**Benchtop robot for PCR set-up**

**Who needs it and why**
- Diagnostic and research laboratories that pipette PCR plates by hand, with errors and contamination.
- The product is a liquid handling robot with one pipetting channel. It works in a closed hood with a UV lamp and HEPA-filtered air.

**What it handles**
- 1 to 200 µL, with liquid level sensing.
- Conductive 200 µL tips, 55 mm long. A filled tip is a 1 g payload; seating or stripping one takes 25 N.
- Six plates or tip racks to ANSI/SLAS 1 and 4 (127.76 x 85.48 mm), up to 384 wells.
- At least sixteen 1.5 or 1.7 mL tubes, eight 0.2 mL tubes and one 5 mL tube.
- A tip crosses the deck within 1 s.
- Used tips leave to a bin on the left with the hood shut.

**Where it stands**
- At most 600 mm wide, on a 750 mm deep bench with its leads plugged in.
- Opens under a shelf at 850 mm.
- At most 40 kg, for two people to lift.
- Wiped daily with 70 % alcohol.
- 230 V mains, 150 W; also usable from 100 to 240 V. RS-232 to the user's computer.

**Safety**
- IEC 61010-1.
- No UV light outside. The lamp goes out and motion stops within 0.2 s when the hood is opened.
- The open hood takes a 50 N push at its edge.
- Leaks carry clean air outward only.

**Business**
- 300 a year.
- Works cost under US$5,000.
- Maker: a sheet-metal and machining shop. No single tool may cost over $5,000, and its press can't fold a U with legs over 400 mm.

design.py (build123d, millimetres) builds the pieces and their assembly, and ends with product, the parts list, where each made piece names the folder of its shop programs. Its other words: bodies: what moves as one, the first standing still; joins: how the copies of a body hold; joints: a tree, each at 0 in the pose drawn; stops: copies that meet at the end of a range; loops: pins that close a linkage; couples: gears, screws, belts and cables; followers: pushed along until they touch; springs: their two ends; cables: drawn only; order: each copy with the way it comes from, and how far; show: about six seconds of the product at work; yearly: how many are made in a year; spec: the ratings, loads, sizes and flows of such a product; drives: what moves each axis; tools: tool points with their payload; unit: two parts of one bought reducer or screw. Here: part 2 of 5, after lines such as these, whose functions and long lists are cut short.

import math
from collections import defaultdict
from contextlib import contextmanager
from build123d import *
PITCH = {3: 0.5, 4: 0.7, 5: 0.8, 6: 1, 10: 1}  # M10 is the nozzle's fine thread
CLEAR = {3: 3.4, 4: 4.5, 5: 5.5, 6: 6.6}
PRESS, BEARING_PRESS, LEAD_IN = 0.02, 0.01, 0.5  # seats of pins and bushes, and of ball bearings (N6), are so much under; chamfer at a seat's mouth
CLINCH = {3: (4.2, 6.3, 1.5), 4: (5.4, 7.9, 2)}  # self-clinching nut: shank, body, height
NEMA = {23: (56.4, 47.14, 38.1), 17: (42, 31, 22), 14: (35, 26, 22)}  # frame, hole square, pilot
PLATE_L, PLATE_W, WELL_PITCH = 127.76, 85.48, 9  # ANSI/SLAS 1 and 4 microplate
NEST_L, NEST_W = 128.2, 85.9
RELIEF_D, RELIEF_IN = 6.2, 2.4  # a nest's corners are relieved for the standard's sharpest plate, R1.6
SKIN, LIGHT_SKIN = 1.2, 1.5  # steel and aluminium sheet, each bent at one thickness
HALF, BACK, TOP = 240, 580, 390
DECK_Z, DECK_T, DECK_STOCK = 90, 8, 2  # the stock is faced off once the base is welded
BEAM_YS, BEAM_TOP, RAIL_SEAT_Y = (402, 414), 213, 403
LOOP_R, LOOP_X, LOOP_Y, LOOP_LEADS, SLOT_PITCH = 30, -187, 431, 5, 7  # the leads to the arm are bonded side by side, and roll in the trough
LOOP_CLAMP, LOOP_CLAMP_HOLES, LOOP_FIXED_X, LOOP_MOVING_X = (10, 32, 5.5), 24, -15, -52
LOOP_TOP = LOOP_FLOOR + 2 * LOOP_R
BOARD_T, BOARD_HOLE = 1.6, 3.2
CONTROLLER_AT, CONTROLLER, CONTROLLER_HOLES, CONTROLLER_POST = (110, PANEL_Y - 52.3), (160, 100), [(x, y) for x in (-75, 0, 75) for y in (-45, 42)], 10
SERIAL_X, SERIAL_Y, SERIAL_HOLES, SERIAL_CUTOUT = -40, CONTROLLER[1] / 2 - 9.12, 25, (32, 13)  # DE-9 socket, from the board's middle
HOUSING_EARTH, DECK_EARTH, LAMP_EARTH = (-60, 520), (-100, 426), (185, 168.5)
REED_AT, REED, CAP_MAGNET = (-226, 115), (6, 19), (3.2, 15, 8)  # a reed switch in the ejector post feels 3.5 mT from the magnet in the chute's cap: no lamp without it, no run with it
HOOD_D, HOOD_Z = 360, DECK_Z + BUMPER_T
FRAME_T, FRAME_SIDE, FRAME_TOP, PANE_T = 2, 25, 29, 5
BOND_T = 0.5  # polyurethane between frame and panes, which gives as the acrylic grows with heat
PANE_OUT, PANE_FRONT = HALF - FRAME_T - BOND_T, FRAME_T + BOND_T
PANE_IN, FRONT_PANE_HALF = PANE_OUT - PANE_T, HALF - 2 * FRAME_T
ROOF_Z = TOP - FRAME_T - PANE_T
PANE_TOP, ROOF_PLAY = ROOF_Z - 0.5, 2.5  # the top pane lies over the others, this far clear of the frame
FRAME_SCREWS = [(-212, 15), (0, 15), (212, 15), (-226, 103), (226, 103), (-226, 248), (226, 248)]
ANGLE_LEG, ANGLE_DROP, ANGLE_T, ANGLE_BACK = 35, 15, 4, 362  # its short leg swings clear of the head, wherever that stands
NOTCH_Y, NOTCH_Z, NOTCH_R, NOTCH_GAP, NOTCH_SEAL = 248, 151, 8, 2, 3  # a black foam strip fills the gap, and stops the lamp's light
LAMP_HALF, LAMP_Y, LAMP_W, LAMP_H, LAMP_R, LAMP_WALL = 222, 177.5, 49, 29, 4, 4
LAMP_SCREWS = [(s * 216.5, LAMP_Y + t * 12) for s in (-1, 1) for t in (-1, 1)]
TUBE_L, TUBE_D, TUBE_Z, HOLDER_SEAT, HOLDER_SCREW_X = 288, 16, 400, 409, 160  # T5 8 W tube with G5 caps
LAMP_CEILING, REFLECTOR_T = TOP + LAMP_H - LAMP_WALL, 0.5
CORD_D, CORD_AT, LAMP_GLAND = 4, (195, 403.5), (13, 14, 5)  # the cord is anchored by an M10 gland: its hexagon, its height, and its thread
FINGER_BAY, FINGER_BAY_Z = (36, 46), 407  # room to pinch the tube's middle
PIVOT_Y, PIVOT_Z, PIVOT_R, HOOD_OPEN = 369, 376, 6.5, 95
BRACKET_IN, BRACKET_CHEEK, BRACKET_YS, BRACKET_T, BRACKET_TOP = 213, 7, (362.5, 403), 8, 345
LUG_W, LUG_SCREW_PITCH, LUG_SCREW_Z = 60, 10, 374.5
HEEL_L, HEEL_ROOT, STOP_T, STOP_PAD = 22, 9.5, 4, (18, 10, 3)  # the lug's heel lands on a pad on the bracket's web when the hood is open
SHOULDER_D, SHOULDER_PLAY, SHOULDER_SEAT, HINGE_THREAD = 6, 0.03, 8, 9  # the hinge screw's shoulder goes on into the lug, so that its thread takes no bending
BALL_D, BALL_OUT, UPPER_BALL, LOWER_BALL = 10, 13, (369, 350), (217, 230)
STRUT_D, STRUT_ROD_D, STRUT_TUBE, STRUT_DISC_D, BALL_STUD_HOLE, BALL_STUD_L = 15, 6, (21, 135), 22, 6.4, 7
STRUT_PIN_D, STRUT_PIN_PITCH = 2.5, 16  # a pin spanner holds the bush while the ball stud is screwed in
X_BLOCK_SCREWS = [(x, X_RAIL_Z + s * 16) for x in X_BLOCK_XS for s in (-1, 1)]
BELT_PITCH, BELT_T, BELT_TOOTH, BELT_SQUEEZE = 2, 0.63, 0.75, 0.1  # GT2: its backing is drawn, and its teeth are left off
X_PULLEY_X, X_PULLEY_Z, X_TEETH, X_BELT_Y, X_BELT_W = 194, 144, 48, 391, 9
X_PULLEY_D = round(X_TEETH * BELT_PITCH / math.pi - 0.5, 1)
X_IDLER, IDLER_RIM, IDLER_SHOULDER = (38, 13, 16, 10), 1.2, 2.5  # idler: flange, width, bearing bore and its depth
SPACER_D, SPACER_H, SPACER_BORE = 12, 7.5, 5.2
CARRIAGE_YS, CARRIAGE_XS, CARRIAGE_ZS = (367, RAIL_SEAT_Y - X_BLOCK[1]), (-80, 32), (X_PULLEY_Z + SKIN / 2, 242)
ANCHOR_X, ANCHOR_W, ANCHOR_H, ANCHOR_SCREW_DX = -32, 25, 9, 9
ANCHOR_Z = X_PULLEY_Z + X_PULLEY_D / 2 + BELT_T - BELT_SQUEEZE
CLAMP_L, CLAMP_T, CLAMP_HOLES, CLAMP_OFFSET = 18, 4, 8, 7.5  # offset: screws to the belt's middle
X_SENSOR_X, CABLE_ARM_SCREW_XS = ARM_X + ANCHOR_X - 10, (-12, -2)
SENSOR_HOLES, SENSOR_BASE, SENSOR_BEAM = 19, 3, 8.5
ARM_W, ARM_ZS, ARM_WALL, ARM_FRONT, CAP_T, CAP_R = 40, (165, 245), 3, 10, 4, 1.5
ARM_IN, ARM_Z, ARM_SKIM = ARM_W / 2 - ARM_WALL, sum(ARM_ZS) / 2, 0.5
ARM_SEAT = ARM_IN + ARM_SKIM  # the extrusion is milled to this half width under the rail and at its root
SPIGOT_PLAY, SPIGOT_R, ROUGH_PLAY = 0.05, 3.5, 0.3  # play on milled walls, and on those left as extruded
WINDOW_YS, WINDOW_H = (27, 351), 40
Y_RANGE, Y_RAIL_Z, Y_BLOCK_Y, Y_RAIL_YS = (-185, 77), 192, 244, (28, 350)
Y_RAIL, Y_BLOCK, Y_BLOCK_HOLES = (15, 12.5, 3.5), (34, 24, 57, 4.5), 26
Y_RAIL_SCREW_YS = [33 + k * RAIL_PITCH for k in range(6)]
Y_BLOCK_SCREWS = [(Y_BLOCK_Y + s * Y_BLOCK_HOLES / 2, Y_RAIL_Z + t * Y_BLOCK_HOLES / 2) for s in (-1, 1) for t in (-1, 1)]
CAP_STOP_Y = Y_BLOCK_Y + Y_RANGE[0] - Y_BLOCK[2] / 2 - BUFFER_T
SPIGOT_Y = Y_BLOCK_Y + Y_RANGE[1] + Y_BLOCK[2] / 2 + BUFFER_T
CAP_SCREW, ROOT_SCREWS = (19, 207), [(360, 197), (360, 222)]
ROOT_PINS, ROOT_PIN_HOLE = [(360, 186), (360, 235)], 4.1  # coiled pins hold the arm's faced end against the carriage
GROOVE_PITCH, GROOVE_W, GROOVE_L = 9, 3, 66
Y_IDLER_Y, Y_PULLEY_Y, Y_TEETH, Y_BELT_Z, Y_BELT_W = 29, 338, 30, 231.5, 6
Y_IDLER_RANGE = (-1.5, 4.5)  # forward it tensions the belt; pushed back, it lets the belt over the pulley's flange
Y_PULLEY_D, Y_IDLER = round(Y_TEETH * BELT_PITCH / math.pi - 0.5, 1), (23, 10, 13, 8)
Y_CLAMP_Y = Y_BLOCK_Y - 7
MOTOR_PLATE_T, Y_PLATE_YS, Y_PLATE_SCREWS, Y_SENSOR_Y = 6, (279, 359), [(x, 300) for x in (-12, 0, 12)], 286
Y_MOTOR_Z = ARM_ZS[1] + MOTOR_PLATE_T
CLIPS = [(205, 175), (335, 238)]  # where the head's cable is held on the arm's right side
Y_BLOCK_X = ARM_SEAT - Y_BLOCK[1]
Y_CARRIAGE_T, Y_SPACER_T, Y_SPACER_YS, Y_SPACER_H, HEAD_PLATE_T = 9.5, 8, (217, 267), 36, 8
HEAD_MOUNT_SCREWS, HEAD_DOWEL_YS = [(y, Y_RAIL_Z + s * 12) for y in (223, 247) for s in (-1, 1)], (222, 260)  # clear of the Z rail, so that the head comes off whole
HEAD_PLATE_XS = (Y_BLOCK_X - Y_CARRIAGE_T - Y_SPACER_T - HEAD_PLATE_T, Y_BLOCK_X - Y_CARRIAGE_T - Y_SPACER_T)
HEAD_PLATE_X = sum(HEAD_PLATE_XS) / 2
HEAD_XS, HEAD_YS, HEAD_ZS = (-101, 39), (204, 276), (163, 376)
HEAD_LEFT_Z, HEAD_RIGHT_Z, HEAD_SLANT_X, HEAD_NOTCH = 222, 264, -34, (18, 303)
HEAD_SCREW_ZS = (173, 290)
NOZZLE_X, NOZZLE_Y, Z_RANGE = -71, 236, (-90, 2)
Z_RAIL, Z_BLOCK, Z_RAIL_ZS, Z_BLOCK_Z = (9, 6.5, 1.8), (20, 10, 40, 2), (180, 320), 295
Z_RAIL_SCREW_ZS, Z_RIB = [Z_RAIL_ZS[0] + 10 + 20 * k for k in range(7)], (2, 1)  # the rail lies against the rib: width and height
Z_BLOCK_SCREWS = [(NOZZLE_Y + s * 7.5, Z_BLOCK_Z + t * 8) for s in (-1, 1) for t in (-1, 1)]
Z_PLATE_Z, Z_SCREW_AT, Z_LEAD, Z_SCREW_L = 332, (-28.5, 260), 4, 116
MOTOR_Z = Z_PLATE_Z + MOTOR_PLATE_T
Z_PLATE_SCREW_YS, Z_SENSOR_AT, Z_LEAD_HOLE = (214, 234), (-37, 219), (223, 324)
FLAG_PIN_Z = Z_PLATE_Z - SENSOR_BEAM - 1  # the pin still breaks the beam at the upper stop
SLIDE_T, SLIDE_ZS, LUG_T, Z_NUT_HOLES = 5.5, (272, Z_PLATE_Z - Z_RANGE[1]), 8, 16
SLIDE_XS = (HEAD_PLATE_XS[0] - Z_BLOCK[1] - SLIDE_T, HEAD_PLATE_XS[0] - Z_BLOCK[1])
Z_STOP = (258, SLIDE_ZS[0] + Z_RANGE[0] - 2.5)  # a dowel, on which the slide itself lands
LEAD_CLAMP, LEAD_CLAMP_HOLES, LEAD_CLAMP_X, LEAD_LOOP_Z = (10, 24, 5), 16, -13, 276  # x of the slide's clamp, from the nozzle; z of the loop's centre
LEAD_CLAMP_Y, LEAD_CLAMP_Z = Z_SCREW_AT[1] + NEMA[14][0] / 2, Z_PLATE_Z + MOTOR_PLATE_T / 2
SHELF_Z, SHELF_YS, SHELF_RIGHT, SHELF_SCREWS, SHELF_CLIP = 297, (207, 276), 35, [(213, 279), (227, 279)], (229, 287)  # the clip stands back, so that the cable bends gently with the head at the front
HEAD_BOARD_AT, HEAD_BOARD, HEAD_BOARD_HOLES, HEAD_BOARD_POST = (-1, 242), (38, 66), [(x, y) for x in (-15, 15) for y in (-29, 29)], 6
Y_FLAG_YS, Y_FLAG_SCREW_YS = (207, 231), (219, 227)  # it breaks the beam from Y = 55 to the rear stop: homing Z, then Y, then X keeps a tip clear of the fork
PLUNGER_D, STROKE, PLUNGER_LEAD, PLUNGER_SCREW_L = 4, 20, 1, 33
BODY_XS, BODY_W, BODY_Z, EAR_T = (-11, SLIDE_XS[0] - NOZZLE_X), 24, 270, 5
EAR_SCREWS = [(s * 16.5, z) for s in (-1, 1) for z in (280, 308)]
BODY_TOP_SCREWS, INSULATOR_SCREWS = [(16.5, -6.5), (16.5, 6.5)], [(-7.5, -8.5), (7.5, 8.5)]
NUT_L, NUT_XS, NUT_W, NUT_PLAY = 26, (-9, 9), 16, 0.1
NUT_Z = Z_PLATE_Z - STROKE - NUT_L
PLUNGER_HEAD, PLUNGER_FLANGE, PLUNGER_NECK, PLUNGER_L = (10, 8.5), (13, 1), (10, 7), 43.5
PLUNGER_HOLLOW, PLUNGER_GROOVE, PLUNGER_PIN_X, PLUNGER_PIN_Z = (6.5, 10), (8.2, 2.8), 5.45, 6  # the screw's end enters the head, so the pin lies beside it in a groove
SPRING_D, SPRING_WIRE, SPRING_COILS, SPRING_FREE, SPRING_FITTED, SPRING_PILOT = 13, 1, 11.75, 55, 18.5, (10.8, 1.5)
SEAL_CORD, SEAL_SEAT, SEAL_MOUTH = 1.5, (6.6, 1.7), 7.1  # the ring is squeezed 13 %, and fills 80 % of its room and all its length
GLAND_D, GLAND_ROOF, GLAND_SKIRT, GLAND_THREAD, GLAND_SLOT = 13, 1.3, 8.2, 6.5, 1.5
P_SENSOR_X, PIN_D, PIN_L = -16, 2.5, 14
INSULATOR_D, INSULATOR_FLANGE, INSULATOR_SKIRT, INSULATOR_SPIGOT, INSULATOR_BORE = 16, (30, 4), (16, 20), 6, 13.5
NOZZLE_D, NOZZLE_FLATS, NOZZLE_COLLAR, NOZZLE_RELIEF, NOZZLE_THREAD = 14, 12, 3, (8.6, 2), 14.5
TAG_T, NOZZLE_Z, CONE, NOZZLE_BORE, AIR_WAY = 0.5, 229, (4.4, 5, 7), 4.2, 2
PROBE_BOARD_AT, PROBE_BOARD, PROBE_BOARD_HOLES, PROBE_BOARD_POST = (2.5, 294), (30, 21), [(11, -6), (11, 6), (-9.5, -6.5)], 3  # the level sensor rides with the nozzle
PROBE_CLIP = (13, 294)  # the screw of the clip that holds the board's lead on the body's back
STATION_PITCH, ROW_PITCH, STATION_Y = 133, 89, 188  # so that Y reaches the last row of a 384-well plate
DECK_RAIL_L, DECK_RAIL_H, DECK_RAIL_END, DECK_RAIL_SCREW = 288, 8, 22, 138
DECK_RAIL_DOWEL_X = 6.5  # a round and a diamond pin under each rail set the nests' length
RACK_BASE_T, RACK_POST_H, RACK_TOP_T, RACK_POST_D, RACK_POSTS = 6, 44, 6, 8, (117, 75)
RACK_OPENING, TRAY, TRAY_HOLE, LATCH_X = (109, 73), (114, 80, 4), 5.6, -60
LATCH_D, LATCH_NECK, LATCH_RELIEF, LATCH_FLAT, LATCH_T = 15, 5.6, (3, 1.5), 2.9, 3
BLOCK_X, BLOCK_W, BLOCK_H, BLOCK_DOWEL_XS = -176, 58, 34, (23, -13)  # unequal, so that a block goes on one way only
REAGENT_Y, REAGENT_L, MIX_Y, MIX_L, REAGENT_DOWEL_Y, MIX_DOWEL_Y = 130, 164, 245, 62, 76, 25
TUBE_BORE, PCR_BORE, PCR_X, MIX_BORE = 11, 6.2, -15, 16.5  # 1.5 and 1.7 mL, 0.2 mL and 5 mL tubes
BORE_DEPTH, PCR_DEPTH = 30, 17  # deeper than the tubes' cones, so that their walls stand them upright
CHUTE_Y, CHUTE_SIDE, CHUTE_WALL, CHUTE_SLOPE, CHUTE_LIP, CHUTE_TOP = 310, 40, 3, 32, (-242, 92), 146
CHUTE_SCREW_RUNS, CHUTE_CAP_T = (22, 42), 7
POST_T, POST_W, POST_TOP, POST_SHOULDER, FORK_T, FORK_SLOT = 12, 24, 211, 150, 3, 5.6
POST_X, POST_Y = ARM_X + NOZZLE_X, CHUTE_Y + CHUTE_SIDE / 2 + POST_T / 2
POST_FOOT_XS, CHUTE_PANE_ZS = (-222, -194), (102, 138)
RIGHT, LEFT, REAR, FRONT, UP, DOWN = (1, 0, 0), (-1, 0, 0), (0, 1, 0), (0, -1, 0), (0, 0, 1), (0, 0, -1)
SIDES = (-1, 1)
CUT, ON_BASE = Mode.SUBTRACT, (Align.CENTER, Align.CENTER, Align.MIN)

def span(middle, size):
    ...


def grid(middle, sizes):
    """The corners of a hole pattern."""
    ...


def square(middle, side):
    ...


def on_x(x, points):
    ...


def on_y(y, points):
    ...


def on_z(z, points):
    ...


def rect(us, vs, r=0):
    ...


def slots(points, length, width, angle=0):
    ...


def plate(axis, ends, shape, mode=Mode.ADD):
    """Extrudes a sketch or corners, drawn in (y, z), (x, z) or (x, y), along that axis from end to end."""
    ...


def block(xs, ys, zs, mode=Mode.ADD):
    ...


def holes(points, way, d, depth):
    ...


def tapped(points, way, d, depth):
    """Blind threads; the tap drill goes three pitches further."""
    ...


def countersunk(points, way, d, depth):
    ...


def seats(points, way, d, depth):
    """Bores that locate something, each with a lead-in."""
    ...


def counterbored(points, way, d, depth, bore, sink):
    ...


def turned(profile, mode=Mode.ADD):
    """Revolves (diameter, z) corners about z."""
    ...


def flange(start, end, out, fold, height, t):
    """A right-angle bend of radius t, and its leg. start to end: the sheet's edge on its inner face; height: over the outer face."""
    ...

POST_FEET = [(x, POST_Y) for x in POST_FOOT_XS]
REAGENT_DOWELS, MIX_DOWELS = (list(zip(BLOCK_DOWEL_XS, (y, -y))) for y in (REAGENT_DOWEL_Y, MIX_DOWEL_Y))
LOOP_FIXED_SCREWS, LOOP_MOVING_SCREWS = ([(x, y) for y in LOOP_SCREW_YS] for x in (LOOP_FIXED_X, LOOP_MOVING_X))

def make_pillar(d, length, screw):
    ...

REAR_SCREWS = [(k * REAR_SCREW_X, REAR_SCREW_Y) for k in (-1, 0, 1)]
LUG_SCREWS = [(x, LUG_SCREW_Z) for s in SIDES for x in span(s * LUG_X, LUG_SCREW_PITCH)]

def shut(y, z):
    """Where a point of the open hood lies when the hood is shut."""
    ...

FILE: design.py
def make_hinge_lug():
    (low, high), pad = span(PIVOT_Z, 2 * PIVOT_R), BRACKET_YS[0] + STOP_T + STOP_PAD[2]
    root, tip = (shut(pad, PIVOT_Z - run) for run in (HEEL_ROOT, HEEL_L))
    with BuildPart() as lug:
        plate("x", span(0, LUG_W), [(ANGLE_BACK, low), (PIVOT_Y + 2.5, low, 3), (*root, 6.5), tip, (tip[0], high, 3), (ANGLE_BACK, high)])
        for s in SIDES:  # one lug serves either side
            seats([(s * LUG_W / 2, PIVOT_Y, PIVOT_Z)], (-s, 0, 0), SHOULDER_D, SHOULDER_SEAT)
            tapped([(s * LUG_W / 2, PIVOT_Y, PIVOT_Z)], (-s, 0, 0), 5, SHOULDER_SEAT + HINGE_THREAD + 1.5)
        tapped([(x, ANGLE_BACK, LUG_SCREW_Z) for x in span(0, LUG_SCREW_PITCH)], REAR, 4, 7.5)
    return lug.part


def make_hood_frame():
    """The top frame's three flanges are mitred to the corner posts; the weld that fills each corner is left off."""
    bend, under, strip = 2 * FRAME_T, TOP - FRAME_T, HALF - FRAME_TOP
    x, foot, root = HALF - bend, TOP - FRAME_SIDE, TOP - bend
    with BuildPart() as frame:
        plate("z", (under, TOP), [(-x, bend), (x, bend), (x, HOOD_D), (strip, HOOD_D), (strip, FRAME_TOP, 0.5), (-strip, FRAME_TOP, 0.5), (-strip, HOOD_D), (-x, HOOD_D)])
        flange((0.2 - x, bend, under), (x - 0.2, bend, under), FRONT, DOWN, FRAME_SIDE, FRAME_T)
        for s in SIDES:
            flange((s * x, bend + 0.2, under), (s * x, HOOD_D, under), (s, 0, 0), DOWN, FRAME_SIDE, FRAME_T)
            plate("y", (0, FRAME_T), [(s * x, root), (s * x, foot), (s * (HALF - FRAME_SIDE), foot)], CUT)
            plate("x", (s * (HALF - FRAME_T), s * HALF), [(bend, root), (bend, foot), (FRAME_SIDE, foot)], CUT)
        holes(on_z(TOP, FRAME_SCREWS + REAR_SCREWS[::2]), DOWN, CLEAR[4], FRAME_T)
        holes(on_z(TOP, LAMP_SCREWS), DOWN, CLEAR[3], FRAME_T)
    return frame.part


def make_corner_post():
    bend, foot, root = 2 * FRAME_T, TOP - FRAME_SIDE, TOP - 2 * FRAME_T
    with BuildPart() as post:
        plate("y", (0, FRAME_T), [(bend, HOOD_Z), (FRAME_SIDE, HOOD_Z), (FRAME_SIDE, foot), (bend, root)])
        flange((bend, FRAME_T, HOOD_Z), (bend, FRAME_T, root), LEFT, REAR, FRAME_SIDE, FRAME_T)
        plate("x", (0, FRAME_T), [(bend, root), (FRAME_SIDE, root), (FRAME_SIDE, foot)], CUT)
    return post.part


def make_front_pane():
    with BuildPart() as pane:
        block((-FRONT_PANE_HALF, FRONT_PANE_HALF), (PANE_FRONT, PANE_FRONT + PANE_T), (HOOD_Z, PANE_TOP))
    return pane.part


def make_front_bond():
    with BuildPart() as bond:
        block((-FRONT_PANE_HALF, FRONT_PANE_HALF), (FRAME_T, PANE_FRONT), (HOOD_Z, PANE_TOP))
        block(span(0, 2 * (HALF - FRAME_SIDE)), (FRAME_T, PANE_FRONT), (HOOD_Z, TOP - FRAME_SIDE), CUT)
    return bond.part


def make_side_bond():
    """It carries the strut's push at 0.03 MPa at most."""
    with BuildPart() as bond:
        block(span(0, BOND_T), (PANE_FRONT + PANE_T, HOOD_D), (HOOD_Z, PANE_TOP))
        block(span(0, BOND_T), (FRAME_SIDE, HOOD_D), (HOOD_Z, TOP - FRAME_SIDE), CUT)
    return bond.part


def make_side_pane(side):
    front, top = PANE_FRONT + PANE_T, PANE_TOP
    rear_foot = [(HOOD_D, HOOD_Z)] if side > 0 else [(NOTCH_Y, HOOD_Z), (NOTCH_Y, NOTCH_Z, NOTCH_R), (HOOD_D, NOTCH_Z)]
    with BuildPart() as pane:
        plate("x", (side * PANE_IN, side * PANE_OUT), [(front, HOOD_Z), *rear_foot, (HOOD_D, top), (front, top)])
        holes([(side * PANE_IN, *LOWER_BALL)], (side, 0, 0), 10.3, PANE_T)
    return pane.part


def make_left_pane():
    return make_side_pane(-1)


def make_right_pane():
    return make_side_pane(1)


def make_top_pane():
    x, zs = HALF - FRAME_T - ROOF_PLAY, (ROOF_Z, ROOF_Z + PANE_T)
    with BuildPart() as pane:
        block((-x, x), (FRAME_T + ROOF_PLAY, HOOD_D), zs)
        holes(on_z(ROOF_Z, FRAME_SCREWS + REAR_SCREWS), UP, 5, PANE_T)
        holes(on_z(ROOF_Z, LAMP_SCREWS), UP, 4, PANE_T)
        plate("z", zs, rect(span(0, TUBE_L + 16), span(LAMP_Y, 34), 5), CUT)  # acrylic stops UV, so the lamp has a window
        plate("z", zs, rect(span(0, FINGER_BAY[0]), span(LAMP_Y, FINGER_BAY[1]), 5), CUT)
    return pane.part


def make_rear_angle():
    x, under, face = PANE_IN - 1, ROOF_Z - ANGLE_T, ANGLE_BACK - ANGLE_T
    with BuildPart() as angle:
        plate("x", (-x, x), [(ANGLE_BACK, ROOF_Z), (ANGLE_BACK - ANGLE_LEG, ROOF_Z), (ANGLE_BACK - ANGLE_LEG, under), (face, under), (face, ROOF_Z - ANGLE_DROP), (ANGLE_BACK, ROOF_Z - ANGLE_DROP)])
        holes(on_z(ROOF_Z, REAR_SCREWS), DOWN, 4, ANGLE_T)
        holes(on_y(face, LUG_SCREWS), REAR, CLEAR[4], ANGLE_T)
    return angle.part


def make_lamp_housing():
    foot, inside = TOP - FRAME_T, span(LAMP_Y, LAMP_W - 2 * LAMP_WALL)
    with BuildPart() as housing:
        plate("z", (foot, TOP + LAMP_H), rect((-LAMP_HALF, LAMP_HALF), span(LAMP_Y, LAMP_W), LAMP_R + 0.5))
        fillet(housing.edges().group_by(Axis.Z)[-1], LAMP_R)
        for s in SIDES:  # its ends stand on the frame, its walls on the pane
            block((s * (HALF - FRAME_TOP - 0.5), s * LAMP_HALF), span(LAMP_Y, LAMP_W), (foot, TOP), CUT)
        plate("z", (foot, HOLDER_SEAT), rect(span(0, 412), inside, 6.5), CUT)
        plate("z", (foot, LAMP_CEILING), rect(span(0, TUBE_L), inside, 6.5), CUT)
        plate("z", (foot, FINGER_BAY_Z), rect(span(0, FINGER_BAY[0]), span(LAMP_Y, FINGER_BAY[1]), 6.5), CUT)
        tapped(on_z(TOP, LAMP_SCREWS), UP, 3, 7)
        tapped([(s * HOLDER_SCREW_X, LAMP_Y, HOLDER_SEAT) for s in SIDES], UP, 3, 5)
        tapped([(*LAMP_EARTH, HOLDER_SEAT)], UP, 4, 6)
        holes([(CORD_AT[0], LAMP_Y + LAMP_W / 2, CORD_AT[1])], FRONT, 10, LAMP_WALL)  # M10 x 1.5 for the gland
    return housing.part


def make_reflector():
    t, x, y = REFLECTOR_T, TUBE_L / 2 - 8, 15
    with BuildPart() as reflector:
        block((-x, x), (-y, y), (-t, 0))
        for s in SIDES:
            flange((-x, s * y, -t), (x, s * y, -t), (0, s, 0), DOWN, 20, t)
        block(span(0, FINGER_BAY[0]), span(0, FINGER_BAY[1]), (-TUBE_D - 5, FINGER_BAY_Z - LAMP_CEILING), CUT)
    return reflector.part


def make_strut_bush():
    """Spreads the strut's push in the pane; z = 0 is the pane's inner face."""
    with BuildPart() as bush:
        turned([(6, -1.5), (STRUT_DISC_D - 1, -1.5), (STRUT_DISC_D, -1), (STRUT_DISC_D, 0), (10, 0), (10, PANE_T - 0.6), (9.2, PANE_T - 0.2), (6, PANE_T - 0.2)])
        holes([(x, 0, 0) for x in span(0, STRUT_PIN_PITCH)], DOWN, STRUT_PIN_D, 1.5)
    return bush.part


def make_strut_washer():
    t = HALF - PANE_OUT
    with BuildPart() as washer:
        turned([(BALL_STUD_HOLE, 0), (STRUT_DISC_D, 0), (STRUT_DISC_D, t - 0.5), (STRUT_DISC_D - 1, t), (BALL_STUD_HOLE, t)])
    return washer.part


# ================================================================ X axis
ANCHOR_SCREWS = [(ANCHOR_X + s * ANCHOR_SCREW_DX, ANCHOR_Z + ANCHOR_H / 2) for s in SIDES]
X_CLAMP_SCREWS = [(x, X_BELT_Y - CLAMP_OFFSET) for x in span(ANCHOR_X, CLAMP_HOLES)]
CARRIAGE_Y = sum(CARRIAGE_YS) / 2
X_FLAG_SCREWS = [(x, CARRIAGE_Y) for x in span(ANCHOR_X, 10)]
CABLE_ARM_SCREWS = [(x, CARRIAGE_Y) for x in CABLE_ARM_SCREW_XS]


def make_x_carriage():
    (left, right), (front, rear), (low, high) = CARRIAGE_XS, CARRIAGE_YS, CARRIAGE_ZS
    spigot = ARM_SEAT - SPIGOT_PLAY
    with BuildPart() as carriage:
        plate("y", CARRIAGE_YS, rect((left, right), (low, high), 4))
        plate("y", (SPIGOT_Y, front), rect((-spigot, spigot), (ARM_ZS[0] + ARM_WALL + ROUGH_PLAY, ARM_ZS[1] - ARM_WALL - ROUGH_PLAY), SPIGOT_R))  # the arm slides over this
        chamfer(carriage.edges().group_by(Axis.Y)[0], LEAD_IN)
        counterbored(on_y(SPIGOT_Y, X_BLOCK_SCREWS), REAR, 5, rear - SPIGOT_Y, 9.5, rear - 6 - SPIGOT_Y)
        holes(on_y(front, ANCHOR_SCREWS), REAR, CLEAR[3], rear - front)
        tapped(on_z(low, X_FLAG_SCREWS), UP, 3, 6)
        tapped(on_z(high, CABLE_ARM_SCREWS), DOWN, 3, 6)
        holes(on_x(spigot, ROOT_PINS), LEFT, ROOT_PIN_HOLE, 2 * spigot)
        for s in SIDES:
            tapped(on_x(s * spigot, ROOT_SCREWS), (-s, 0, 0), 4, 9)
    return carriage.part


def make_belt_anchor():
    with BuildPart() as anchor:
        block(span(ANCHOR_X, ANCHOR_W), (CARRIAGE_YS[1], X_BELT_Y + 5), (ANCHOR_Z, ANCHOR_Z + ANCHOR_H))
        holes(on_z(ANCHOR_Z, X_CLAMP_SCREWS), UP, CLEAR[3], ANCHOR_H)
        tapped(on_y(CARRIAGE_YS[1], ANCHOR_SCREWS), REAR, 3, 7)
    return anchor.part


def make_belt_clamp():
    """Stands on its heel and squeezes the belt's backing; the belt's teeth lie in the grooves."""
    with BuildPart() as clamp:
        block(span(0, CLAMP_L), (-5, CLAMP_OFFSET + 5), (-CLAMP_T, 0))
        block(span(0, CLAMP_L), (-5, -3), (0, BELT_T - BELT_SQUEEZE))
        plate("z", (-BELT_TOOTH - 0.05, 0), slots([((k - 3.5) * BELT_PITCH, CLAMP_OFFSET + 1) for k in range(8)], 12.5, 1.2, 90), CUT)
        holes([(x, 0, 0) for x in span(0, CLAMP_HOLES)], DOWN, 3, CLAMP_T)
    return clamp.part


def make_idler(d, flange_d, width, bore, depth):
    """A flanged wheel on two bearings that stop on its shoulder."""
    rim, shoulder = IDLER_RIM, bore - IDLER_SHOULDER
    with BuildPart() as idler:
        turned([(bore + 2 * LEAD_IN, 0), (flange_d, 0), (flange_d, rim), (d, rim), (d, width - rim), (flange_d, width - rim), (flange_d, width),
                (shoulder, width), (shoulder, depth), (bore - BEARING_PRESS, depth), (bore - BEARING_PRESS, LEAD_IN)])
    return idler.part


def make_x_idler():
    return make_idler(X_PULLEY_D, *X_IDLER)


def make_y_idler():
    return make_idler(Y_PULLEY_D, *Y_IDLER)


def make_idler_spacer():
    with BuildPart() as spacer:
        turned([(SPACER_BORE, 0), (7.5, 0), (7.5, SPACER_H - 3), (SPACER_D, SPACER_H - 3), (SPACER_D, SPACER_H), (SPACER_BORE, SPACER_H)])
    return spacer.part


def make_x_flag():
    z = span(X_PULLEY_Z, SKIN)
    with BuildPart() as flag:
        plate("z", z, rect(span(ANCHOR_X, 20), (CARRIAGE_YS[0], BEAM_YS[0] - SENSOR_BASE - 1.5), 1))
        holes(on_z(z[0], X_FLAG_SCREWS), UP, CLEAR[3], SKIN)
    return flag.part


def make_cable_arm():
    """Its raised shelf holds the rolling loop's upper end."""
    (low, high), front, (near, far) = (CARRIAGE_ZS[1], CARRIAGE_ZS[1] + SKIN), CARRIAGE_YS[0] + 0.5, span(LOOP_Y, LOOP_CLAMP[1] + 4)
    riser, bend = LOOP_MOVING_X + 10, LOOP_TOP - 2 * SKIN
    with BuildPart() as arm:
        plate("z", (low, high), [(-17, front, 2), (32, front, 2), (32, far, 2), (riser + 2 * SKIN, far), (riser + 2 * SKIN, near), (-17, near, 2)])
        flange((riser + 2 * SKIN, near, high), (riser + 2 * SKIN, far, high), LEFT, UP, bend - low, SKIN)
        flange((riser, near, bend), (riser, far, bend), UP, LEFT, 19, SKIN)
        holes(on_z(low, CABLE_ARM_SCREWS), UP, CLEAR[3], SKIN)
        holes(on_z(LOOP_TOP, LOOP_MOVING_SCREWS), DOWN, CLINCH[3][0], SKIN)
        plate("z", (low, high), slots([(5, 395)], 6, 2.5, 90), CUT)  # for a cable tie
    return arm.part


# ================================================================ arm
Y_MOTOR_SCREWS = square((0, Y_PULLEY_Y), NEMA[17][1])
Y_SENSOR_SCREWS = [(x, Y_SENSOR_Y) for x in span(0, SENSOR_HOLES)]
Y_CLAMP_SCREWS = [(y, Y_BELT_Z - CLAMP_OFFSET) for y in span(Y_CLAMP_Y, CLAMP_HOLES)]
Y_TONGUE_X = BELT_SQUEEZE - BELT_T - Y_PULLEY_D / 2
CLIP_SCREW_DZ = 7
ROOT_BORE, ROOT_BORE_Y = rect((-ARM_SEAT, ARM_SEAT), span(ARM_Z, ARM_ZS[1] - ARM_ZS[0] - 2 * ARM_WALL), SPIGOT_R), SPIGOT_Y - 0.5


def rail_seat(relief=13, r=4.2):
    """The Y rail lies against the lower edge; the ends are relieved for its corners."""
    (front, rear), (low, high), shoulder = (Y_RAIL_YS[0] - 0.5, Y_RAIL_YS[1] + 0.5), span(Y_RAIL_Z, 2 * Y_RAIL[0]), Y_RAIL_Z - Y_RAIL[0] / 2
    return [(front, low, r), (front + relief, low, r), (front + relief, shoulder), (rear - relief, shoulder), (rear - relief, low, r), (rear, low, r), (rear, high, r), (front, high, r)]


def make_arm_tube():
    ends, x, (low, high) = (ARM_FRONT + CAP_T, CARRIAGE_YS[0]), ARM_W / 2, ARM_ZS
    with BuildPart() as tube:
        plate("y", ends, rect((-x, x), ARM_ZS))
        plate("y", ends, rect((-ARM_IN, ARM_IN), (low + ARM_WALL, high - ARM_WALL)), CUT)
        plate("x", (-x, -ARM_IN), rect(WINDOW_YS, span(Y_RAIL_Z, WINDOW_H), 6.5), CUT)
        plate("x", (ARM_IN, ARM_SEAT), rail_seat(), CUT)
        plate("y", (ROOT_BORE_Y, ends[1]), ROOT_BORE, CUT)
        holes(on_x(x, ROOT_PINS), LEFT, ROOT_PIN_HOLE, ARM_W)
        holes([(x, y, Y_RAIL_Z) for y in Y_RAIL_SCREW_YS], LEFT, CLEAR[5], ARM_WALL)
        holes([(x, y, z - CLIP_SCREW_DZ * (1 if z > ARM_Z else -1)) for y, z in CLIPS], LEFT, 3, ARM_WALL)
        for s in SIDES:
            holes(on_x(s * x, ROOT_SCREWS), (-s, 0, 0), CLEAR[4], ARM_WALL)
            countersunk(on_x(s * x, [CAP_SCREW]), (-s, 0, 0), 3, ARM_WALL)
        plate("z", (high - ARM_WALL, high), slots([(0, Y_IDLER_Y + sum(Y_IDLER_RANGE) / 2)], CLEAR[5] + Y_IDLER_RANGE[1] - Y_IDLER_RANGE[0], CLEAR[5], 90), CUT)
        holes([(0, Y_PULLEY_Y, high)], DOWN, 25, ARM_WALL)
        holes(on_z(high, Y_PLATE_SCREWS), DOWN, 3, ARM_WALL)
        holes([(0, Y_IDLER_Y, low)], UP, 10.5, ARM_WALL)  # for the idler's screw
    return tube.part

def make_arm_cap():
    x, spigot, face = ARM_W / 2, ARM_IN - ROUGH_PLAY, ARM_FRONT + CAP_T
    with BuildPart() as cap:
        plate("y", (ARM_FRONT, face), rect((-x, x), ARM_ZS))
        fillet(cap.edges().group_by(Axis.Y)[0], CAP_R)
        plate("y", (face, CAP_STOP_Y), rect((-spigot, spigot), (ARM_ZS[0] + ARM_WALL + ROUGH_PLAY, 215), 2))
        chamfer(cap.edges().group_by(Axis.Y)[-1], LEAD_IN)
        plate("y", (ARM_FRONT, ARM_FRONT + 1.5), slots([(k * GROOVE_PITCH, ARM_Z) for k in (-1, 0, 1)], GROOVE_L, GROOVE_W, 90), CUT)
        for s in SIDES:
            tapped(on_x(s * spigot, [CAP_SCREW]), (-s, 0, 0), 3, 6)
    return cap.part


def make_y_motor_plate():
    low = ARM_ZS[1]
    with BuildPart() as mount:
        plate("z", (low, Y_MOTOR_Z), rect(span(0, NEMA[17][0]), Y_PLATE_YS, 2))
        seats([(0, Y_PULLEY_Y, Y_MOTOR_Z)], DOWN, NEMA[17][2] + 0.1, MOTOR_PLATE_T)  # NEMA 17 pilot
        countersunk(on_z(low, Y_MOTOR_SCREWS), UP, 3, MOTOR_PLATE_T)
        holes(on_z(low, Y_PLATE_SCREWS), UP, CLEAR[3], MOTOR_PLATE_T)
        holes(on_z(low, Y_SENSOR_SCREWS), UP, 3, MOTOR_PLATE_T)
    return mount.part


# ================================================================ head
Z_MOTOR_SCREWS = square(Z_SCREW_AT, NEMA[14][1])
Z_PLATE_SCREWS = [(HEAD_PLATE_X, y) for y in Z_PLATE_SCREW_YS]
Z_SENSOR_SCREWS = [(Z_SENSOR_AT[0], y) for y in span(Z_SENSOR_AT[1], SENSOR_HOLES)]
Z_NUT_SCREWS = [(Z_SCREW_AT[0], y) for y in span(Z_SCREW_AT[1], Z_NUT_HOLES)]
HEAD_BOARD_SCREWS = [(HEAD_BOARD_AT[0] + x, HEAD_BOARD_AT[1] + y) for x, y in HEAD_BOARD_HOLES]
Y_FLAG_SCREWS = [(6, y) for y in Y_FLAG_SCREW_YS]
HEAD_DOWELS = [(y, Y_RAIL_Z) for y in HEAD_DOWEL_YS]
HEAD_SCREWS = [(HEAD_PLATE_X, z) for z in HEAD_SCREW_ZS]
HEAD_PLATE_FRONT = HEAD_YS[0] + LIGHT_SKIN


def make_y_carriage():
    left, (front, rear), (low, high) = Y_BLOCK_X - Y_CARRIAGE_T, Y_SPACER_YS, span(Y_RAIL_Z, WINDOW_H)
    (near, far), top = (Y_CLAMP_Y - CLAMP_L / 2 - 2, Y_CLAMP_Y + CLAMP_L / 2), Y_BELT_Z + 5
    with BuildPart() as carriage:
        plate("x", (left, Y_BLOCK_X), [(front, low, 2), (rear, low, 2), (rear, high, 2), (far, high, 6.5), (far, top, 2), (near, top, 2), (near, high, 6.5), (front, high, 2)])
        block((Y_TONGUE_X, Y_BLOCK_X), (front, rear), (high + 2, ARM_ZS[1]), CUT)  # the belt lies on this tongue
        countersunk(on_x(left, Y_BLOCK_SCREWS), RIGHT, 4, Y_CARRIAGE_T)
        countersunk(on_x(left, Y_CLAMP_SCREWS), RIGHT, 3, Y_CARRIAGE_T)
        holes(on_x(left, HEAD_MOUNT_SCREWS), RIGHT, 4, Y_CARRIAGE_T)
        seats(on_x(left, HEAD_DOWELS), RIGHT, 4 + PRESS, Y_CARRIAGE_T)
    return carriage.part


def make_y_spacer():
    left = HEAD_PLATE_XS[1]
    with BuildPart() as spacer:
        plate("x", (left, left + Y_SPACER_T), rect(Y_SPACER_YS, span(Y_RAIL_Z, Y_SPACER_H), 3))
        holes(on_x(left, HEAD_MOUNT_SCREWS), RIGHT, CLEAR[4], Y_SPACER_T)
        seats(on_x(left, HEAD_DOWELS), RIGHT, 4 - PRESS, Y_SPACER_T)
    return spacer.part


def make_head_plate():
    left, front, neck, rear = HEAD_PLATE_XS[0], HEAD_PLATE_FRONT, NOZZLE_Y + Z_BLOCK[0] / 2, Y_SPACER_YS[1]
    shoulder = NOZZLE_Y - Z_RAIL[0] / 2
    with BuildPart() as head:
        plate("x", HEAD_PLATE_XS, [(front, 166), (rear, 166, 3), (rear, 213, 3), (neck, 213, 6.5), (neck, Z_PLATE_Z), (front, Z_PLATE_Z)])
        block((left - Z_RIB[1], left), (shoulder - Z_RIB[0], shoulder), Z_RAIL_ZS)
        countersunk(on_x(left, HEAD_MOUNT_SCREWS), RIGHT, 4, HEAD_PLATE_T)
        seats(on_x(left, HEAD_DOWELS), RIGHT, 4 - PRESS, HEAD_PLATE_T)
        seats(on_x(left, [Z_STOP]), RIGHT, 5 - PRESS, HEAD_PLATE_T)
        holes(on_x(left, [(NOZZLE_Y, z) for z in Z_RAIL_SCREW_ZS] + SHELF_SCREWS), RIGHT, 3, HEAD_PLATE_T)
        holes(on_x(left, [Z_LEAD_HOLE]), RIGHT, CLEAR[4], HEAD_PLATE_T)  # for the home switch's lead
        tapped(on_z(Z_PLATE_Z, Z_PLATE_SCREWS), DOWN, 4, 8)
        tapped(on_y(front, HEAD_SCREWS), REAR, 3, 6)
    return head.part


def make_z_motor_plate():
    with BuildPart() as mount:
        plate("z", (Z_PLATE_Z, MOTOR_Z), rect(span(Z_SCREW_AT[0], NEMA[14][0]), (HEAD_PLATE_FRONT + 0.5, LEAD_CLAMP_Y), 2))
        seats(on_z(MOTOR_Z, [Z_SCREW_AT]), DOWN, NEMA[14][2] + 0.1, MOTOR_PLATE_T)  # NEMA 14 pilot
        countersunk(on_z(Z_PLATE_Z, Z_MOTOR_SCREWS), UP, 3, MOTOR_PLATE_T)
        holes(on_z(Z_PLATE_Z, Z_PLATE_SCREWS), UP, CLEAR[4], MOTOR_PLATE_T)
        holes(on_z(Z_PLATE_Z, Z_SENSOR_SCREWS), UP, 3, MOTOR_PLATE_T)
        tapped([(x, LEAD_CLAMP_Y, LEAD_CLAMP_Z) for x in span(Z_SCREW_AT[0], LEAD_CLAMP_HOLES)], FRONT, 3, 6)
    return mount.part


def make_z_slide():
    (left, right), top, lug = SLIDE_XS, SLIDE_ZS[1], span(Z_SCREW_AT[1], 24)
    with BuildPart() as slide:
        block(SLIDE_XS, (NOZZLE_Y - 22, lug[1]), SLIDE_ZS)
        block((right, Z_SCREW_AT[0] + 6), lug, (top - LUG_T, top))  # carries the lead screw's nut
        countersunk(on_x(left, Z_BLOCK_SCREWS), RIGHT, 3, SLIDE_T)
        holes(on_x(left, [(NOZZLE_Y + y, z) for y, z in EAR_SCREWS]), RIGHT, 3, SLIDE_T)
        seats([(right, Z_SENSOR_AT[1], FLAG_PIN_Z)], LEFT, PIN_D - PRESS, SLIDE_T)  # for the pin that breaks the home switch's beam
        seats(on_z(top - LUG_T, [Z_SCREW_AT]), UP, 9.1, LUG_T)
        holes(on_z(top, Z_NUT_SCREWS), DOWN, 3, LUG_T)
    return slide.part


def make_shelf():
    t, (front, rear) = LIGHT_SKIN, SHELF_YS
    left, right, ear = HEAD_PLATE_XS[1] + 2 * t, SHELF_RIGHT - 2 * t, SHELF_CLIP[0] + 8
    with BuildPart() as shelf:
        plate("z", (SHELF_Z, SHELF_Z + t), [(left, front), (right, front), (right, ear), (21, ear, 2), (21, rear, 2), (left + 0.5, rear, 2), (left + 0.5, 240), (left, 236)])
        flange((left, front, SHELF_Z), (left, 236, SHELF_Z), LEFT, DOWN, 26, t)
        flange((right, front, SHELF_Z), (right, ear, SHELF_Z), RIGHT, DOWN, 24, t)
        holes(on_x(HEAD_PLATE_XS[1], SHELF_SCREWS), RIGHT, CLEAR[3], t)
        holes([(SHELF_RIGHT, SHELF_CLIP[0], SHELF_CLIP[1] - CLIP_SCREW_DZ)], LEFT, CLINCH[3][0], t)
        holes(on_z(SHELF_Z, HEAD_BOARD_SCREWS + Y_FLAG_SCREWS), UP, CLINCH[3][0], t)
    return shelf.part


def make_y_flag():
    edge, ends = 1.5 * SKIN, Y_FLAG_YS
    with BuildPart() as flag:
        block((edge, 10), ends, (SHELF_Z - SKIN, SHELF_Z))
        flange((edge, ends[0], SHELF_Z - SKIN), (edge, ends[1], SHELF_Z - SKIN), LEFT, DOWN, SHELF_Z - Y_MOTOR_Z - 6, SKIN)
        holes(on_z(SHELF_Z, Y_FLAG_SCREWS), DOWN, CLEAR[3], SKIN)
    return flag.part


def make_head_cover():
    t, (front, rear), (low, high) = LIGHT_SKIN, HEAD_YS, HEAD_ZS
    left, right, top, inner, gap = HEAD_XS[0] + 2 * t, HEAD_XS[1] - 2 * t, high - 2 * t, front + t, -ARM_W / 2 - 3
    with BuildPart() as cover:
        plate("y", (front, inner), [(left, top), (left, HEAD_LEFT_Z), (HEAD_SLANT_X, low, 2), (gap, low, 2), (gap, HEAD_RIGHT_Z, 4), (HEAD_NOTCH[0], HEAD_RIGHT_Z, 2),
                                    (*HEAD_NOTCH, 2), (right - 1.5, HEAD_NOTCH[1]), (right - 1.5, HEAD_RIGHT_Z), (right, HEAD_RIGHT_Z), (right, top)])
        flange((left, inner, HEAD_LEFT_Z), (left, inner, top - 0.2), LEFT, REAR, rear - front, t)
        flange((right, inner, HEAD_RIGHT_Z), (right, inner, top - 0.2), RIGHT, REAR, rear - front, t)
        flange((left + 0.2, inner, top), (right - 0.2, inner, top), UP, REAR, rear - front, t)
        for wall in ((HEAD_XS[0], HEAD_XS[0] + t), (HEAD_XS[1] - t, HEAD_XS[1])):
            block(wall, (front + 3 * t, rear), (top - 1, high - t - 0.2))
        block((HEAD_XS[0] + t + 0.2, HEAD_XS[1] - t - 0.2), (front + 3 * t, rear), (high - t, high))
        holes(on_y(front, HEAD_SCREWS), REAR, CLEAR[3], t)
    return cover.part


def make_board(size, pattern):
    with BuildPart() as board:
        plate("z", (0, BOARD_T), rect(span(0, size[0]), span(0, size[1])))
        holes(on_z(0, pattern), UP, BOARD_HOLE, BOARD_T)
    return board.part


def make_controller_board():
    return make_board(CONTROLLER, CONTROLLER_HOLES + [(x, SERIAL_Y) for x in span(SERIAL_X, SERIAL_HOLES)])


def make_head_board():
    return make_board(HEAD_BOARD, HEAD_BOARD_HOLES)


def make_probe_board():
    return make_board(PROBE_BOARD, PROBE_BOARD_HOLES)


# ================================================================ pipettor
P_MOTOR_SCREWS = square((0, 0), NEMA[17][1])
P_SENSOR_SCREWS = [(P_SENSOR_X, y) for y in span(0, SENSOR_HOLES)]
FLANGE_Z = BODY_Z - INSULATOR_FLANGE[1]
INSULATOR_Z = FLANGE_Z - INSULATOR_SKIRT[1]
SPRING_Z = NUT_Z - PLUNGER_FLANGE[1] - SPRING_FITTED
SEAL_TOP = SPRING_Z - GLAND_ROOF
INSULATOR_THREAD = SEAL_TOP - GLAND_SKIRT - 0.5 - INSULATOR_Z  # it ends short of the gland
PROBE_BOARD_Y = -BODY_W / 2 - PROBE_BOARD_POST
PROBE_BOARD_SCREWS = [(PROBE_BOARD_AT[0] + x, PROBE_BOARD_AT[1] + z) for x, z in PROBE_BOARD_HOLES]
COLLAR_Z, BARREL_Z, NOZZLE_L = INSULATOR_Z - TAG_T - NOZZLE_Z, NUT_Z - PLUNGER_L - 0.5 - NOZZLE_Z, SEAL_TOP - NOZZLE_Z  # from the nozzle's end
NUT_FLAG_Z = FLAG_PIN_Z + 2 - STROKE
STEM_TOP = -PLUNGER_FLANGE[1] - SPRING_PILOT[1] - PLUNGER_NECK[1]  # from the flange's upper face


def make_pipettor_body():
    (left, back), zs = BODY_XS, (BODY_Z, Z_PLATE_Z)
    with BuildPart() as body:
        block(BODY_XS, span(0, BODY_W), zs)
        block((back - EAR_T, back), span(0, NEMA[17][0]), zs)
        plate("x", (left, NUT_XS[1] + NUT_PLAY / 2), rect(span(0, NUT_W + NUT_PLAY), (NUT_Z, Z_PLATE_Z + 10), 4.2), CUT)  # keeps the nut from turning
        holes(on_x(back, EAR_SCREWS), LEFT, CLEAR[3], EAR_T)
        seats([(0, 0, BODY_Z)], UP, INSULATOR_D, INSULATOR_SPIGOT + 0.5)
        holes([(0, 0, BODY_Z)], UP, PLUNGER_FLANGE[0] + 1, NUT_Z - BODY_Z + 2)
        tapped(on_z(BODY_Z, INSULATOR_SCREWS), UP, 3, 5)
        tapped(on_z(Z_PLATE_Z, BODY_TOP_SCREWS), DOWN, 3, 7)
        tapped(on_y(-BODY_W / 2, PROBE_BOARD_SCREWS), REAR, 3, 5)
        tapped(on_y(BODY_W / 2, [PROBE_CLIP]), FRONT, 3, 6)
    return body.part


def make_pipettor_motor_plate():
    """Its tongue carries the leads' clamp."""
    half, (left, right), end = NEMA[17][0] / 2, span(LEAD_CLAMP_X, LEAD_CLAMP[1]), LEAD_CLAMP_Y - NOZZLE_Y
    with BuildPart() as mount:
        plate("z", (Z_PLATE_Z, MOTOR_Z), [(-half, -half, 2), (half, -half, 2), (half, half, 2), (right, half, 6.5), (right, end, 1), (left, end, 1), (left, end - 8, 2), (-half, half, 6.5)])
        seats([(0, 0, MOTOR_Z)], DOWN, NEMA[17][2] + 0.1, 2.5)  # NEMA 17 pilot
        holes([(0, 0, MOTOR_Z)], DOWN, 8, MOTOR_PLATE_T)
        countersunk(on_z(MOTOR_Z, BODY_TOP_SCREWS), DOWN, 3, MOTOR_PLATE_T)
        holes(on_z(MOTOR_Z, P_MOTOR_SCREWS), DOWN, CLEAR[3], MOTOR_PLATE_T)
        holes(on_z(MOTOR_Z, P_SENSOR_SCREWS), DOWN, 3, MOTOR_PLATE_T)
        tapped([(x, end, LEAD_CLAMP_Z) for x in span(LEAD_CLAMP_X, LEAD_CLAMP_HOLES)], FRONT, 3, 6)
    return mount.part


def make_plunger_nut():
    with BuildPart() as nut:
        plate("x", NUT_XS, rect(span(0, NUT_W), (0, NUT_L), 4.5))
        holes([(0, 0, 0)], UP, 6, NUT_L)  # M6 for the motor's screw
        holes([(0, 0, 0)], UP, PLUNGER_HOLLOW[0], NUT_L - 10)
        holes([(0, 0, 0)], UP, PLUNGER_HEAD[0] + 0.1, PLUNGER_HEAD[1] + 0.5)
        holes([(PLUNGER_PIN_X, -NUT_W / 2, PLUNGER_PIN_Z)], REAR, PIN_D - 0.05, NUT_W)
        holes([(NUT_XS[0], 0, NUT_FLAG_Z - NUT_Z)], RIGHT, PIN_D - 0.05, 4.5)
    return nut.part


def make_plunger():
    """Its neck guides the spring."""
    (head, height), (flange_d, t), (pilot, long), d = PLUNGER_HEAD, PLUNGER_FLANGE, SPRING_PILOT, PLUNGER_D
    neck, root, (low, high) = PLUNGER_NECK[0], PLUNGER_GROOVE[0], span(PLUNGER_PIN_Z, PLUNGER_GROOVE[1])
    with BuildPart() as plunger:
        turned([(0, -PLUNGER_L), (d - 0.3, -PLUNGER_L), (d, 0.7 - PLUNGER_L), (d, STEM_TOP), (neck - 1, STEM_TOP), (neck, STEM_TOP + 0.5), (neck, -t - long),
                (pilot, -t - long), (pilot, -t), (flange_d, -t), (flange_d, 0), (head, 0), (head, height - 0.3), (head - 0.6, height), (0, height)])
        turned(rect((root, head), (low, high)), CUT)  # the flange bears on the nut, and the pin only retains it
        holes([(0, 0, height)], DOWN, *PLUNGER_HOLLOW)
    return plunger.part


def make_seal_gland():
    """A cap that is screwed home on the nozzle's end, z = 0, and shuts the seal's room."""
    (pilot, long), bore, roof, mouth, core = SPRING_PILOT, PLUNGER_D + 0.1, GLAND_ROOF, -GLAND_SKIRT, 10 - PITCH[10]
    with BuildPart() as gland:
        turned([(10, mouth), (GLAND_D, mouth), (GLAND_D, roof), (pilot, roof), (pilot, roof + long), (bore, roof + long), (bore, 0),
                (core, 0), (core, mouth + GLAND_THREAD), (10, mouth + GLAND_THREAD)])
        block(span(0, GLAND_D), span(0, GLAND_SLOT), (roof, roof + long), CUT)  # for a screwdriver
    return gland.part


def make_insulator():
    """Holds the nozzle, which senses the liquid, clear of the body and its screws."""
    (flange_d, t), (skirt_d, skirt), d, top = INSULATOR_FLANGE, INSULATOR_SKIRT, INSULATOR_D - 0.05, BODY_Z + INSULATOR_SPIGOT - INSULATOR_Z
    with BuildPart() as insulator:
        turned([(10, 0), (skirt_d, 0), (skirt_d, skirt), (flange_d, skirt), (flange_d, skirt + t), (d, skirt + t), (d, top - 0.5), (d - 1, top),
                (INSULATOR_BORE, top), (INSULATOR_BORE, INSULATOR_THREAD), (10, INSULATOR_THREAD)])
        holes(on_z(skirt, INSULATOR_SCREWS), UP, CLEAR[3], t)
    return insulator.part


def make_nozzle():
    """z = 0 is the end that takes the tip; its chamfer finds a tip that stands up to 0.8 off its place."""
    (small, large, cone), (seat, deep), (relief, wide) = CONE, SEAL_SEAT, NOZZLE_RELIEF
    collar, under, end, top, floor = COLLAR_Z, COLLAR_Z - NOZZLE_COLLAR, COLLAR_Z + wide + NOZZLE_THREAD, NOZZLE_L, BARREL_Z
    with BuildPart() as nozzle:
        turned([(AIR_WAY, 0), (small - 2 * LEAD_IN, 0), (small + (large - small) * LEAD_IN / cone, LEAD_IN), (large, cone), (large, under - 1), (large + 2, under),
                (NOZZLE_D, under), (NOZZLE_D, collar), (relief, collar), (relief, collar + wide), (10, collar + wide), (10, end - 0.2), (8.8, end + 0.4), (8.8, top),
                (SEAL_MOUTH, top), (seat, top - LEAD_IN), (seat, top - deep), (NOZZLE_BORE, top - deep), (NOZZLE_BORE, floor), (AIR_WAY, floor - 0.4)])
        for s in SIDES:  # spanner flats
            block((s * NOZZLE_FLATS / 2, s * NOZZLE_D), span(0, NOZZLE_D), (under, collar), CUT)
    return nozzle.part


# ================================================================ deck fittings
WELLS = [((column - 5.5) * WELL_PITCH, (row - 3.5) * WELL_PITCH) for column in range(12) for row in range(8)]
CHUTE_RUN = Vector(math.cos(math.radians(CHUTE_SLOPE)), 0, math.sin(math.radians(CHUTE_SLOPE)))
CHUTE_RISE = Vector(-CHUTE_RUN.Z, 0, CHUTE_RUN.X)
CHUTE_MOUTH = Vector(CHUTE_LIP[0], CHUTE_Y, CHUTE_LIP[1]) + CHUTE_RISE * CHUTE_SIDE / 2
CHUTE_L = (CHUTE_TOP - CHUTE_MOUTH.Z) / CHUTE_RUN.Z
CHUTE_SCREWS = [((CHUTE_MOUTH + CHUTE_RUN * (run + 14) - CHUTE_RISE * 8).X, (CHUTE_MOUTH + CHUTE_RUN * (run + 14) - CHUTE_RISE * 8).Z) for run in CHUTE_SCREW_RUNS]
FORK_SCREWS = [(x, POST_Y) for x in span(POST_X, 14)]


def make_deck_rail(sides):
    """A bar with a nest cut out for each station that it borders, on these sides."""
    web = (STATION_PITCH - NEST_L) / 2
    with BuildPart() as rail:
        plate("z", (0, DECK_RAIL_H), rect(span(0, DECK_RAIL_END), span(0, DECK_RAIL_L), 1))
        for s in sides:
            for row in (-1, 0, 1):
                block((s * web, s * DECK_RAIL_END), span(row * ROW_PITCH, NEST_W), (0, DECK_RAIL_H), CUT)
                holes([(s * (web + RELIEF_IN), y, 0) for y in span(row * ROW_PITCH, NEST_W - 2 * RELIEF_IN)], UP, RELIEF_D, DECK_RAIL_H)
        seats([(DECK_RAIL_DOWEL_X, t * DECK_RAIL_SCREW, 0) for t in SIDES], UP, 5 + PRESS, 5)
        holes([(0, t * DECK_RAIL_SCREW, 0) for t in SIDES] + ([(4, 0, 0)] if len(sides) == 1 else []), UP, CLEAR[3], DECK_RAIL_H)
    return rail.part


def make_middle_rail():
    return make_deck_rail(SIDES)


def make_side_rail():
    return make_deck_rail([-1])


def rack_frame(t):
    plate("z", (0, t), rect(span(0, PLATE_L), span(0, PLATE_W), 3.2))
    plate("z", (0, t), rect(span(0, RACK_OPENING[0]), span(0, RACK_OPENING[1]), 6.5), CUT)


def make_rack_base():
    with BuildPart() as base:
        rack_frame(RACK_BASE_T)
        countersunk(on_z(0, grid((0, 0), RACK_POSTS)), UP, 3, RACK_BASE_T)
    return base.part


def make_rack_top():
    with BuildPart() as top:
        rack_frame(RACK_TOP_T)
        plate("z", (RACK_TOP_T, RACK_TOP_T + TRAY[2]), rect((TRAY[0] / 2 + 0.3, PLATE_L / 2), span(0, 50), 1))  # the tray lies against this lip
        countersunk(on_z(RACK_TOP_T, grid((0, 0), RACK_POSTS)), DOWN, 3, RACK_TOP_T)
        holes([(LATCH_X, 0, 0)], UP, 4, RACK_TOP_T)
    return top.part


def make_rack_post():
    return make_pillar(RACK_POST_D, RACK_POST_H, 3)


def make_tray_latch():
    """Its rim holds the tray down when a tip is pulled; a quarter turn from the outside brings its flat to the tray, which then lifts out."""
    h, (root, wide) = TRAY[2], LATCH_RELIEF
    with BuildPart() as latch:
        turned([(0, -RACK_TOP_T), (root, -RACK_TOP_T), (4, 0.5 - RACK_TOP_T), (4, -wide), (root, -wide), (root, 0), (LATCH_NECK, 0), (LATCH_NECK, h),
                (LATCH_D, h), (LATCH_D, h + LATCH_T - 0.5), (LATCH_D - 1, h + LATCH_T), (0, h + LATCH_T)])
        block(span(0, LATCH_D), (-LATCH_D, -LATCH_FLAT), (h, h + LATCH_T), CUT)
    return latch.part


def tube_block(length, dowels):
    plate("z", (0, BLOCK_H), rect(span(0, BLOCK_W), span(0, length), 2))
    seats(on_z(0, dowels), UP, 5.2, 5)


def tube_bores(points, d, depth):
    """Bores with a drain, through which a tube can be pushed out."""
    holes(on_z(BLOCK_H, points), DOWN, d, depth)
    holes(on_z(BLOCK_H, points), DOWN, 3.2, BLOCK_H)


def make_reagent_block():
    with BuildPart() as reagents:
        tube_block(REAGENT_L, REAGENT_DOWELS)
        tube_bores([(x, (k - 3.5) * 2 * WELL_PITCH) for x in (20, 2) for k in range(8)], TUBE_BORE, BORE_DEPTH)
        tube_bores([(PCR_X, (k - 7.5) * WELL_PITCH) for k in range(16)], PCR_BORE, PCR_DEPTH)
    return reagents.part


def make_mix_block():
    with BuildPart() as mix:
        tube_block(MIX_L, MIX_DOWELS)
        tube_bores(grid((0, 0), (40, 2 * WELL_PITCH)), TUBE_BORE, BORE_DEPTH)
        tube_bores([(0, 0)], MIX_BORE, BORE_DEPTH)
    return mix.part


def make_chute():
    """A square tube along x from its mouth; the upper end is cut level."""
    half, slope = CHUTE_SIDE / 2, math.tan(math.radians(CHUTE_SLOPE))
    with BuildPart() as chute:
        plate("y", (-half, half), [(0, -half), (CHUTE_L + half / slope, -half), (CHUTE_L - half / slope, half), (0, half)])
        block((0, 2 * CHUTE_L), span(0, CHUTE_SIDE - 2 * CHUTE_WALL), span(0, CHUTE_SIDE - 2 * CHUTE_WALL), CUT)
        holes([(run + 14, half, -8) for run in CHUTE_SCREW_RUNS], FRONT, 3, CHUTE_WALL)
    return chute.part


def make_ejector_post():
    left, right = span(POST_X, POST_W)
    with BuildPart() as post:
        plate("y", span(POST_Y, POST_T), [(-PANE_IN, DECK_Z), (right, DECK_Z), (right, POST_TOP), (left, POST_TOP), (left, POST_SHOULDER, 6.5), (-PANE_IN, POST_SHOULDER, 2)])
        holes(on_y(POST_Y - POST_T / 2, CHUTE_SCREWS), REAR, CLEAR[3], POST_T)
        holes(on_y(POST_Y - POST_T / 2, [REED_AT]), REAR, REED[0] + 0.1, POST_T)
        tapped(on_z(DECK_Z, POST_FEET), UP, 4, 9)
        tapped(on_z(POST_TOP, FORK_SCREWS), DOWN, 3, 7)
        tapped([(-PANE_IN, POST_Y + 1, z) for z in CHUTE_PANE_ZS], RIGHT, 3, 6)
    return post.part


def make_ejector_fork():
    """The nozzle enters the slot and rises, and the tip's collar stays behind."""
    (left, right), (near, far), front = span(POST_X, POST_W), span(POST_X, FORK_SLOT), CHUTE_Y - 6
    with BuildPart() as fork:
        plate("z", (POST_TOP, POST_TOP + FORK_T), [(left, front, 2), (near - 2, front), (near, front + 3), (near, CHUTE_Y + 8, 2.5), (far, CHUTE_Y + 8, 2.5), (far, front + 3), (far + 2, front),
                                                   (right, front, 2), (right, POST_Y + POST_T / 2, 1), (left, POST_Y + POST_T / 2, 1)])
        holes(on_z(POST_TOP, FORK_SCREWS), UP, CLEAR[3], FORK_T)
    return fork.part


def notch(inset):
    """The notch in the hood's left pane, made smaller by so much."""
    y, z = NOTCH_Y + inset, NOTCH_Z - inset
    return [(y, DECK_Z), (HOOD_D, DECK_Z), (HOOD_D, z), (y, z, NOTCH_R - inset)]


def chute_zs(x):
    """The heights of the chute's underside and top at this x."""
    low = CHUTE_LIP[1] + (x - CHUTE_LIP[0]) * CHUTE_RUN.Z / CHUTE_RUN.X
    return low, low + CHUTE_SIDE / CHUTE_RUN.X


CHUTE_WINDOW = rect(span(CHUTE_Y, CHUTE_SIDE + 1), (chute_zs(-PANE_OUT)[0] - 0.4, chute_zs(-PANE_IN)[1] + 0.4), 0.5)


def make_chute_pane():
    xs = (-PANE_OUT, -PANE_IN)
    with BuildPart() as pane:
        plate("x", xs, notch(NOTCH_GAP))
        plate("x", xs, CHUTE_WINDOW, CUT)
        holes([(xs[0], POST_Y + 1, z) for z in CHUTE_PANE_ZS], RIGHT, 3.8, PANE_T)
    return pane.part
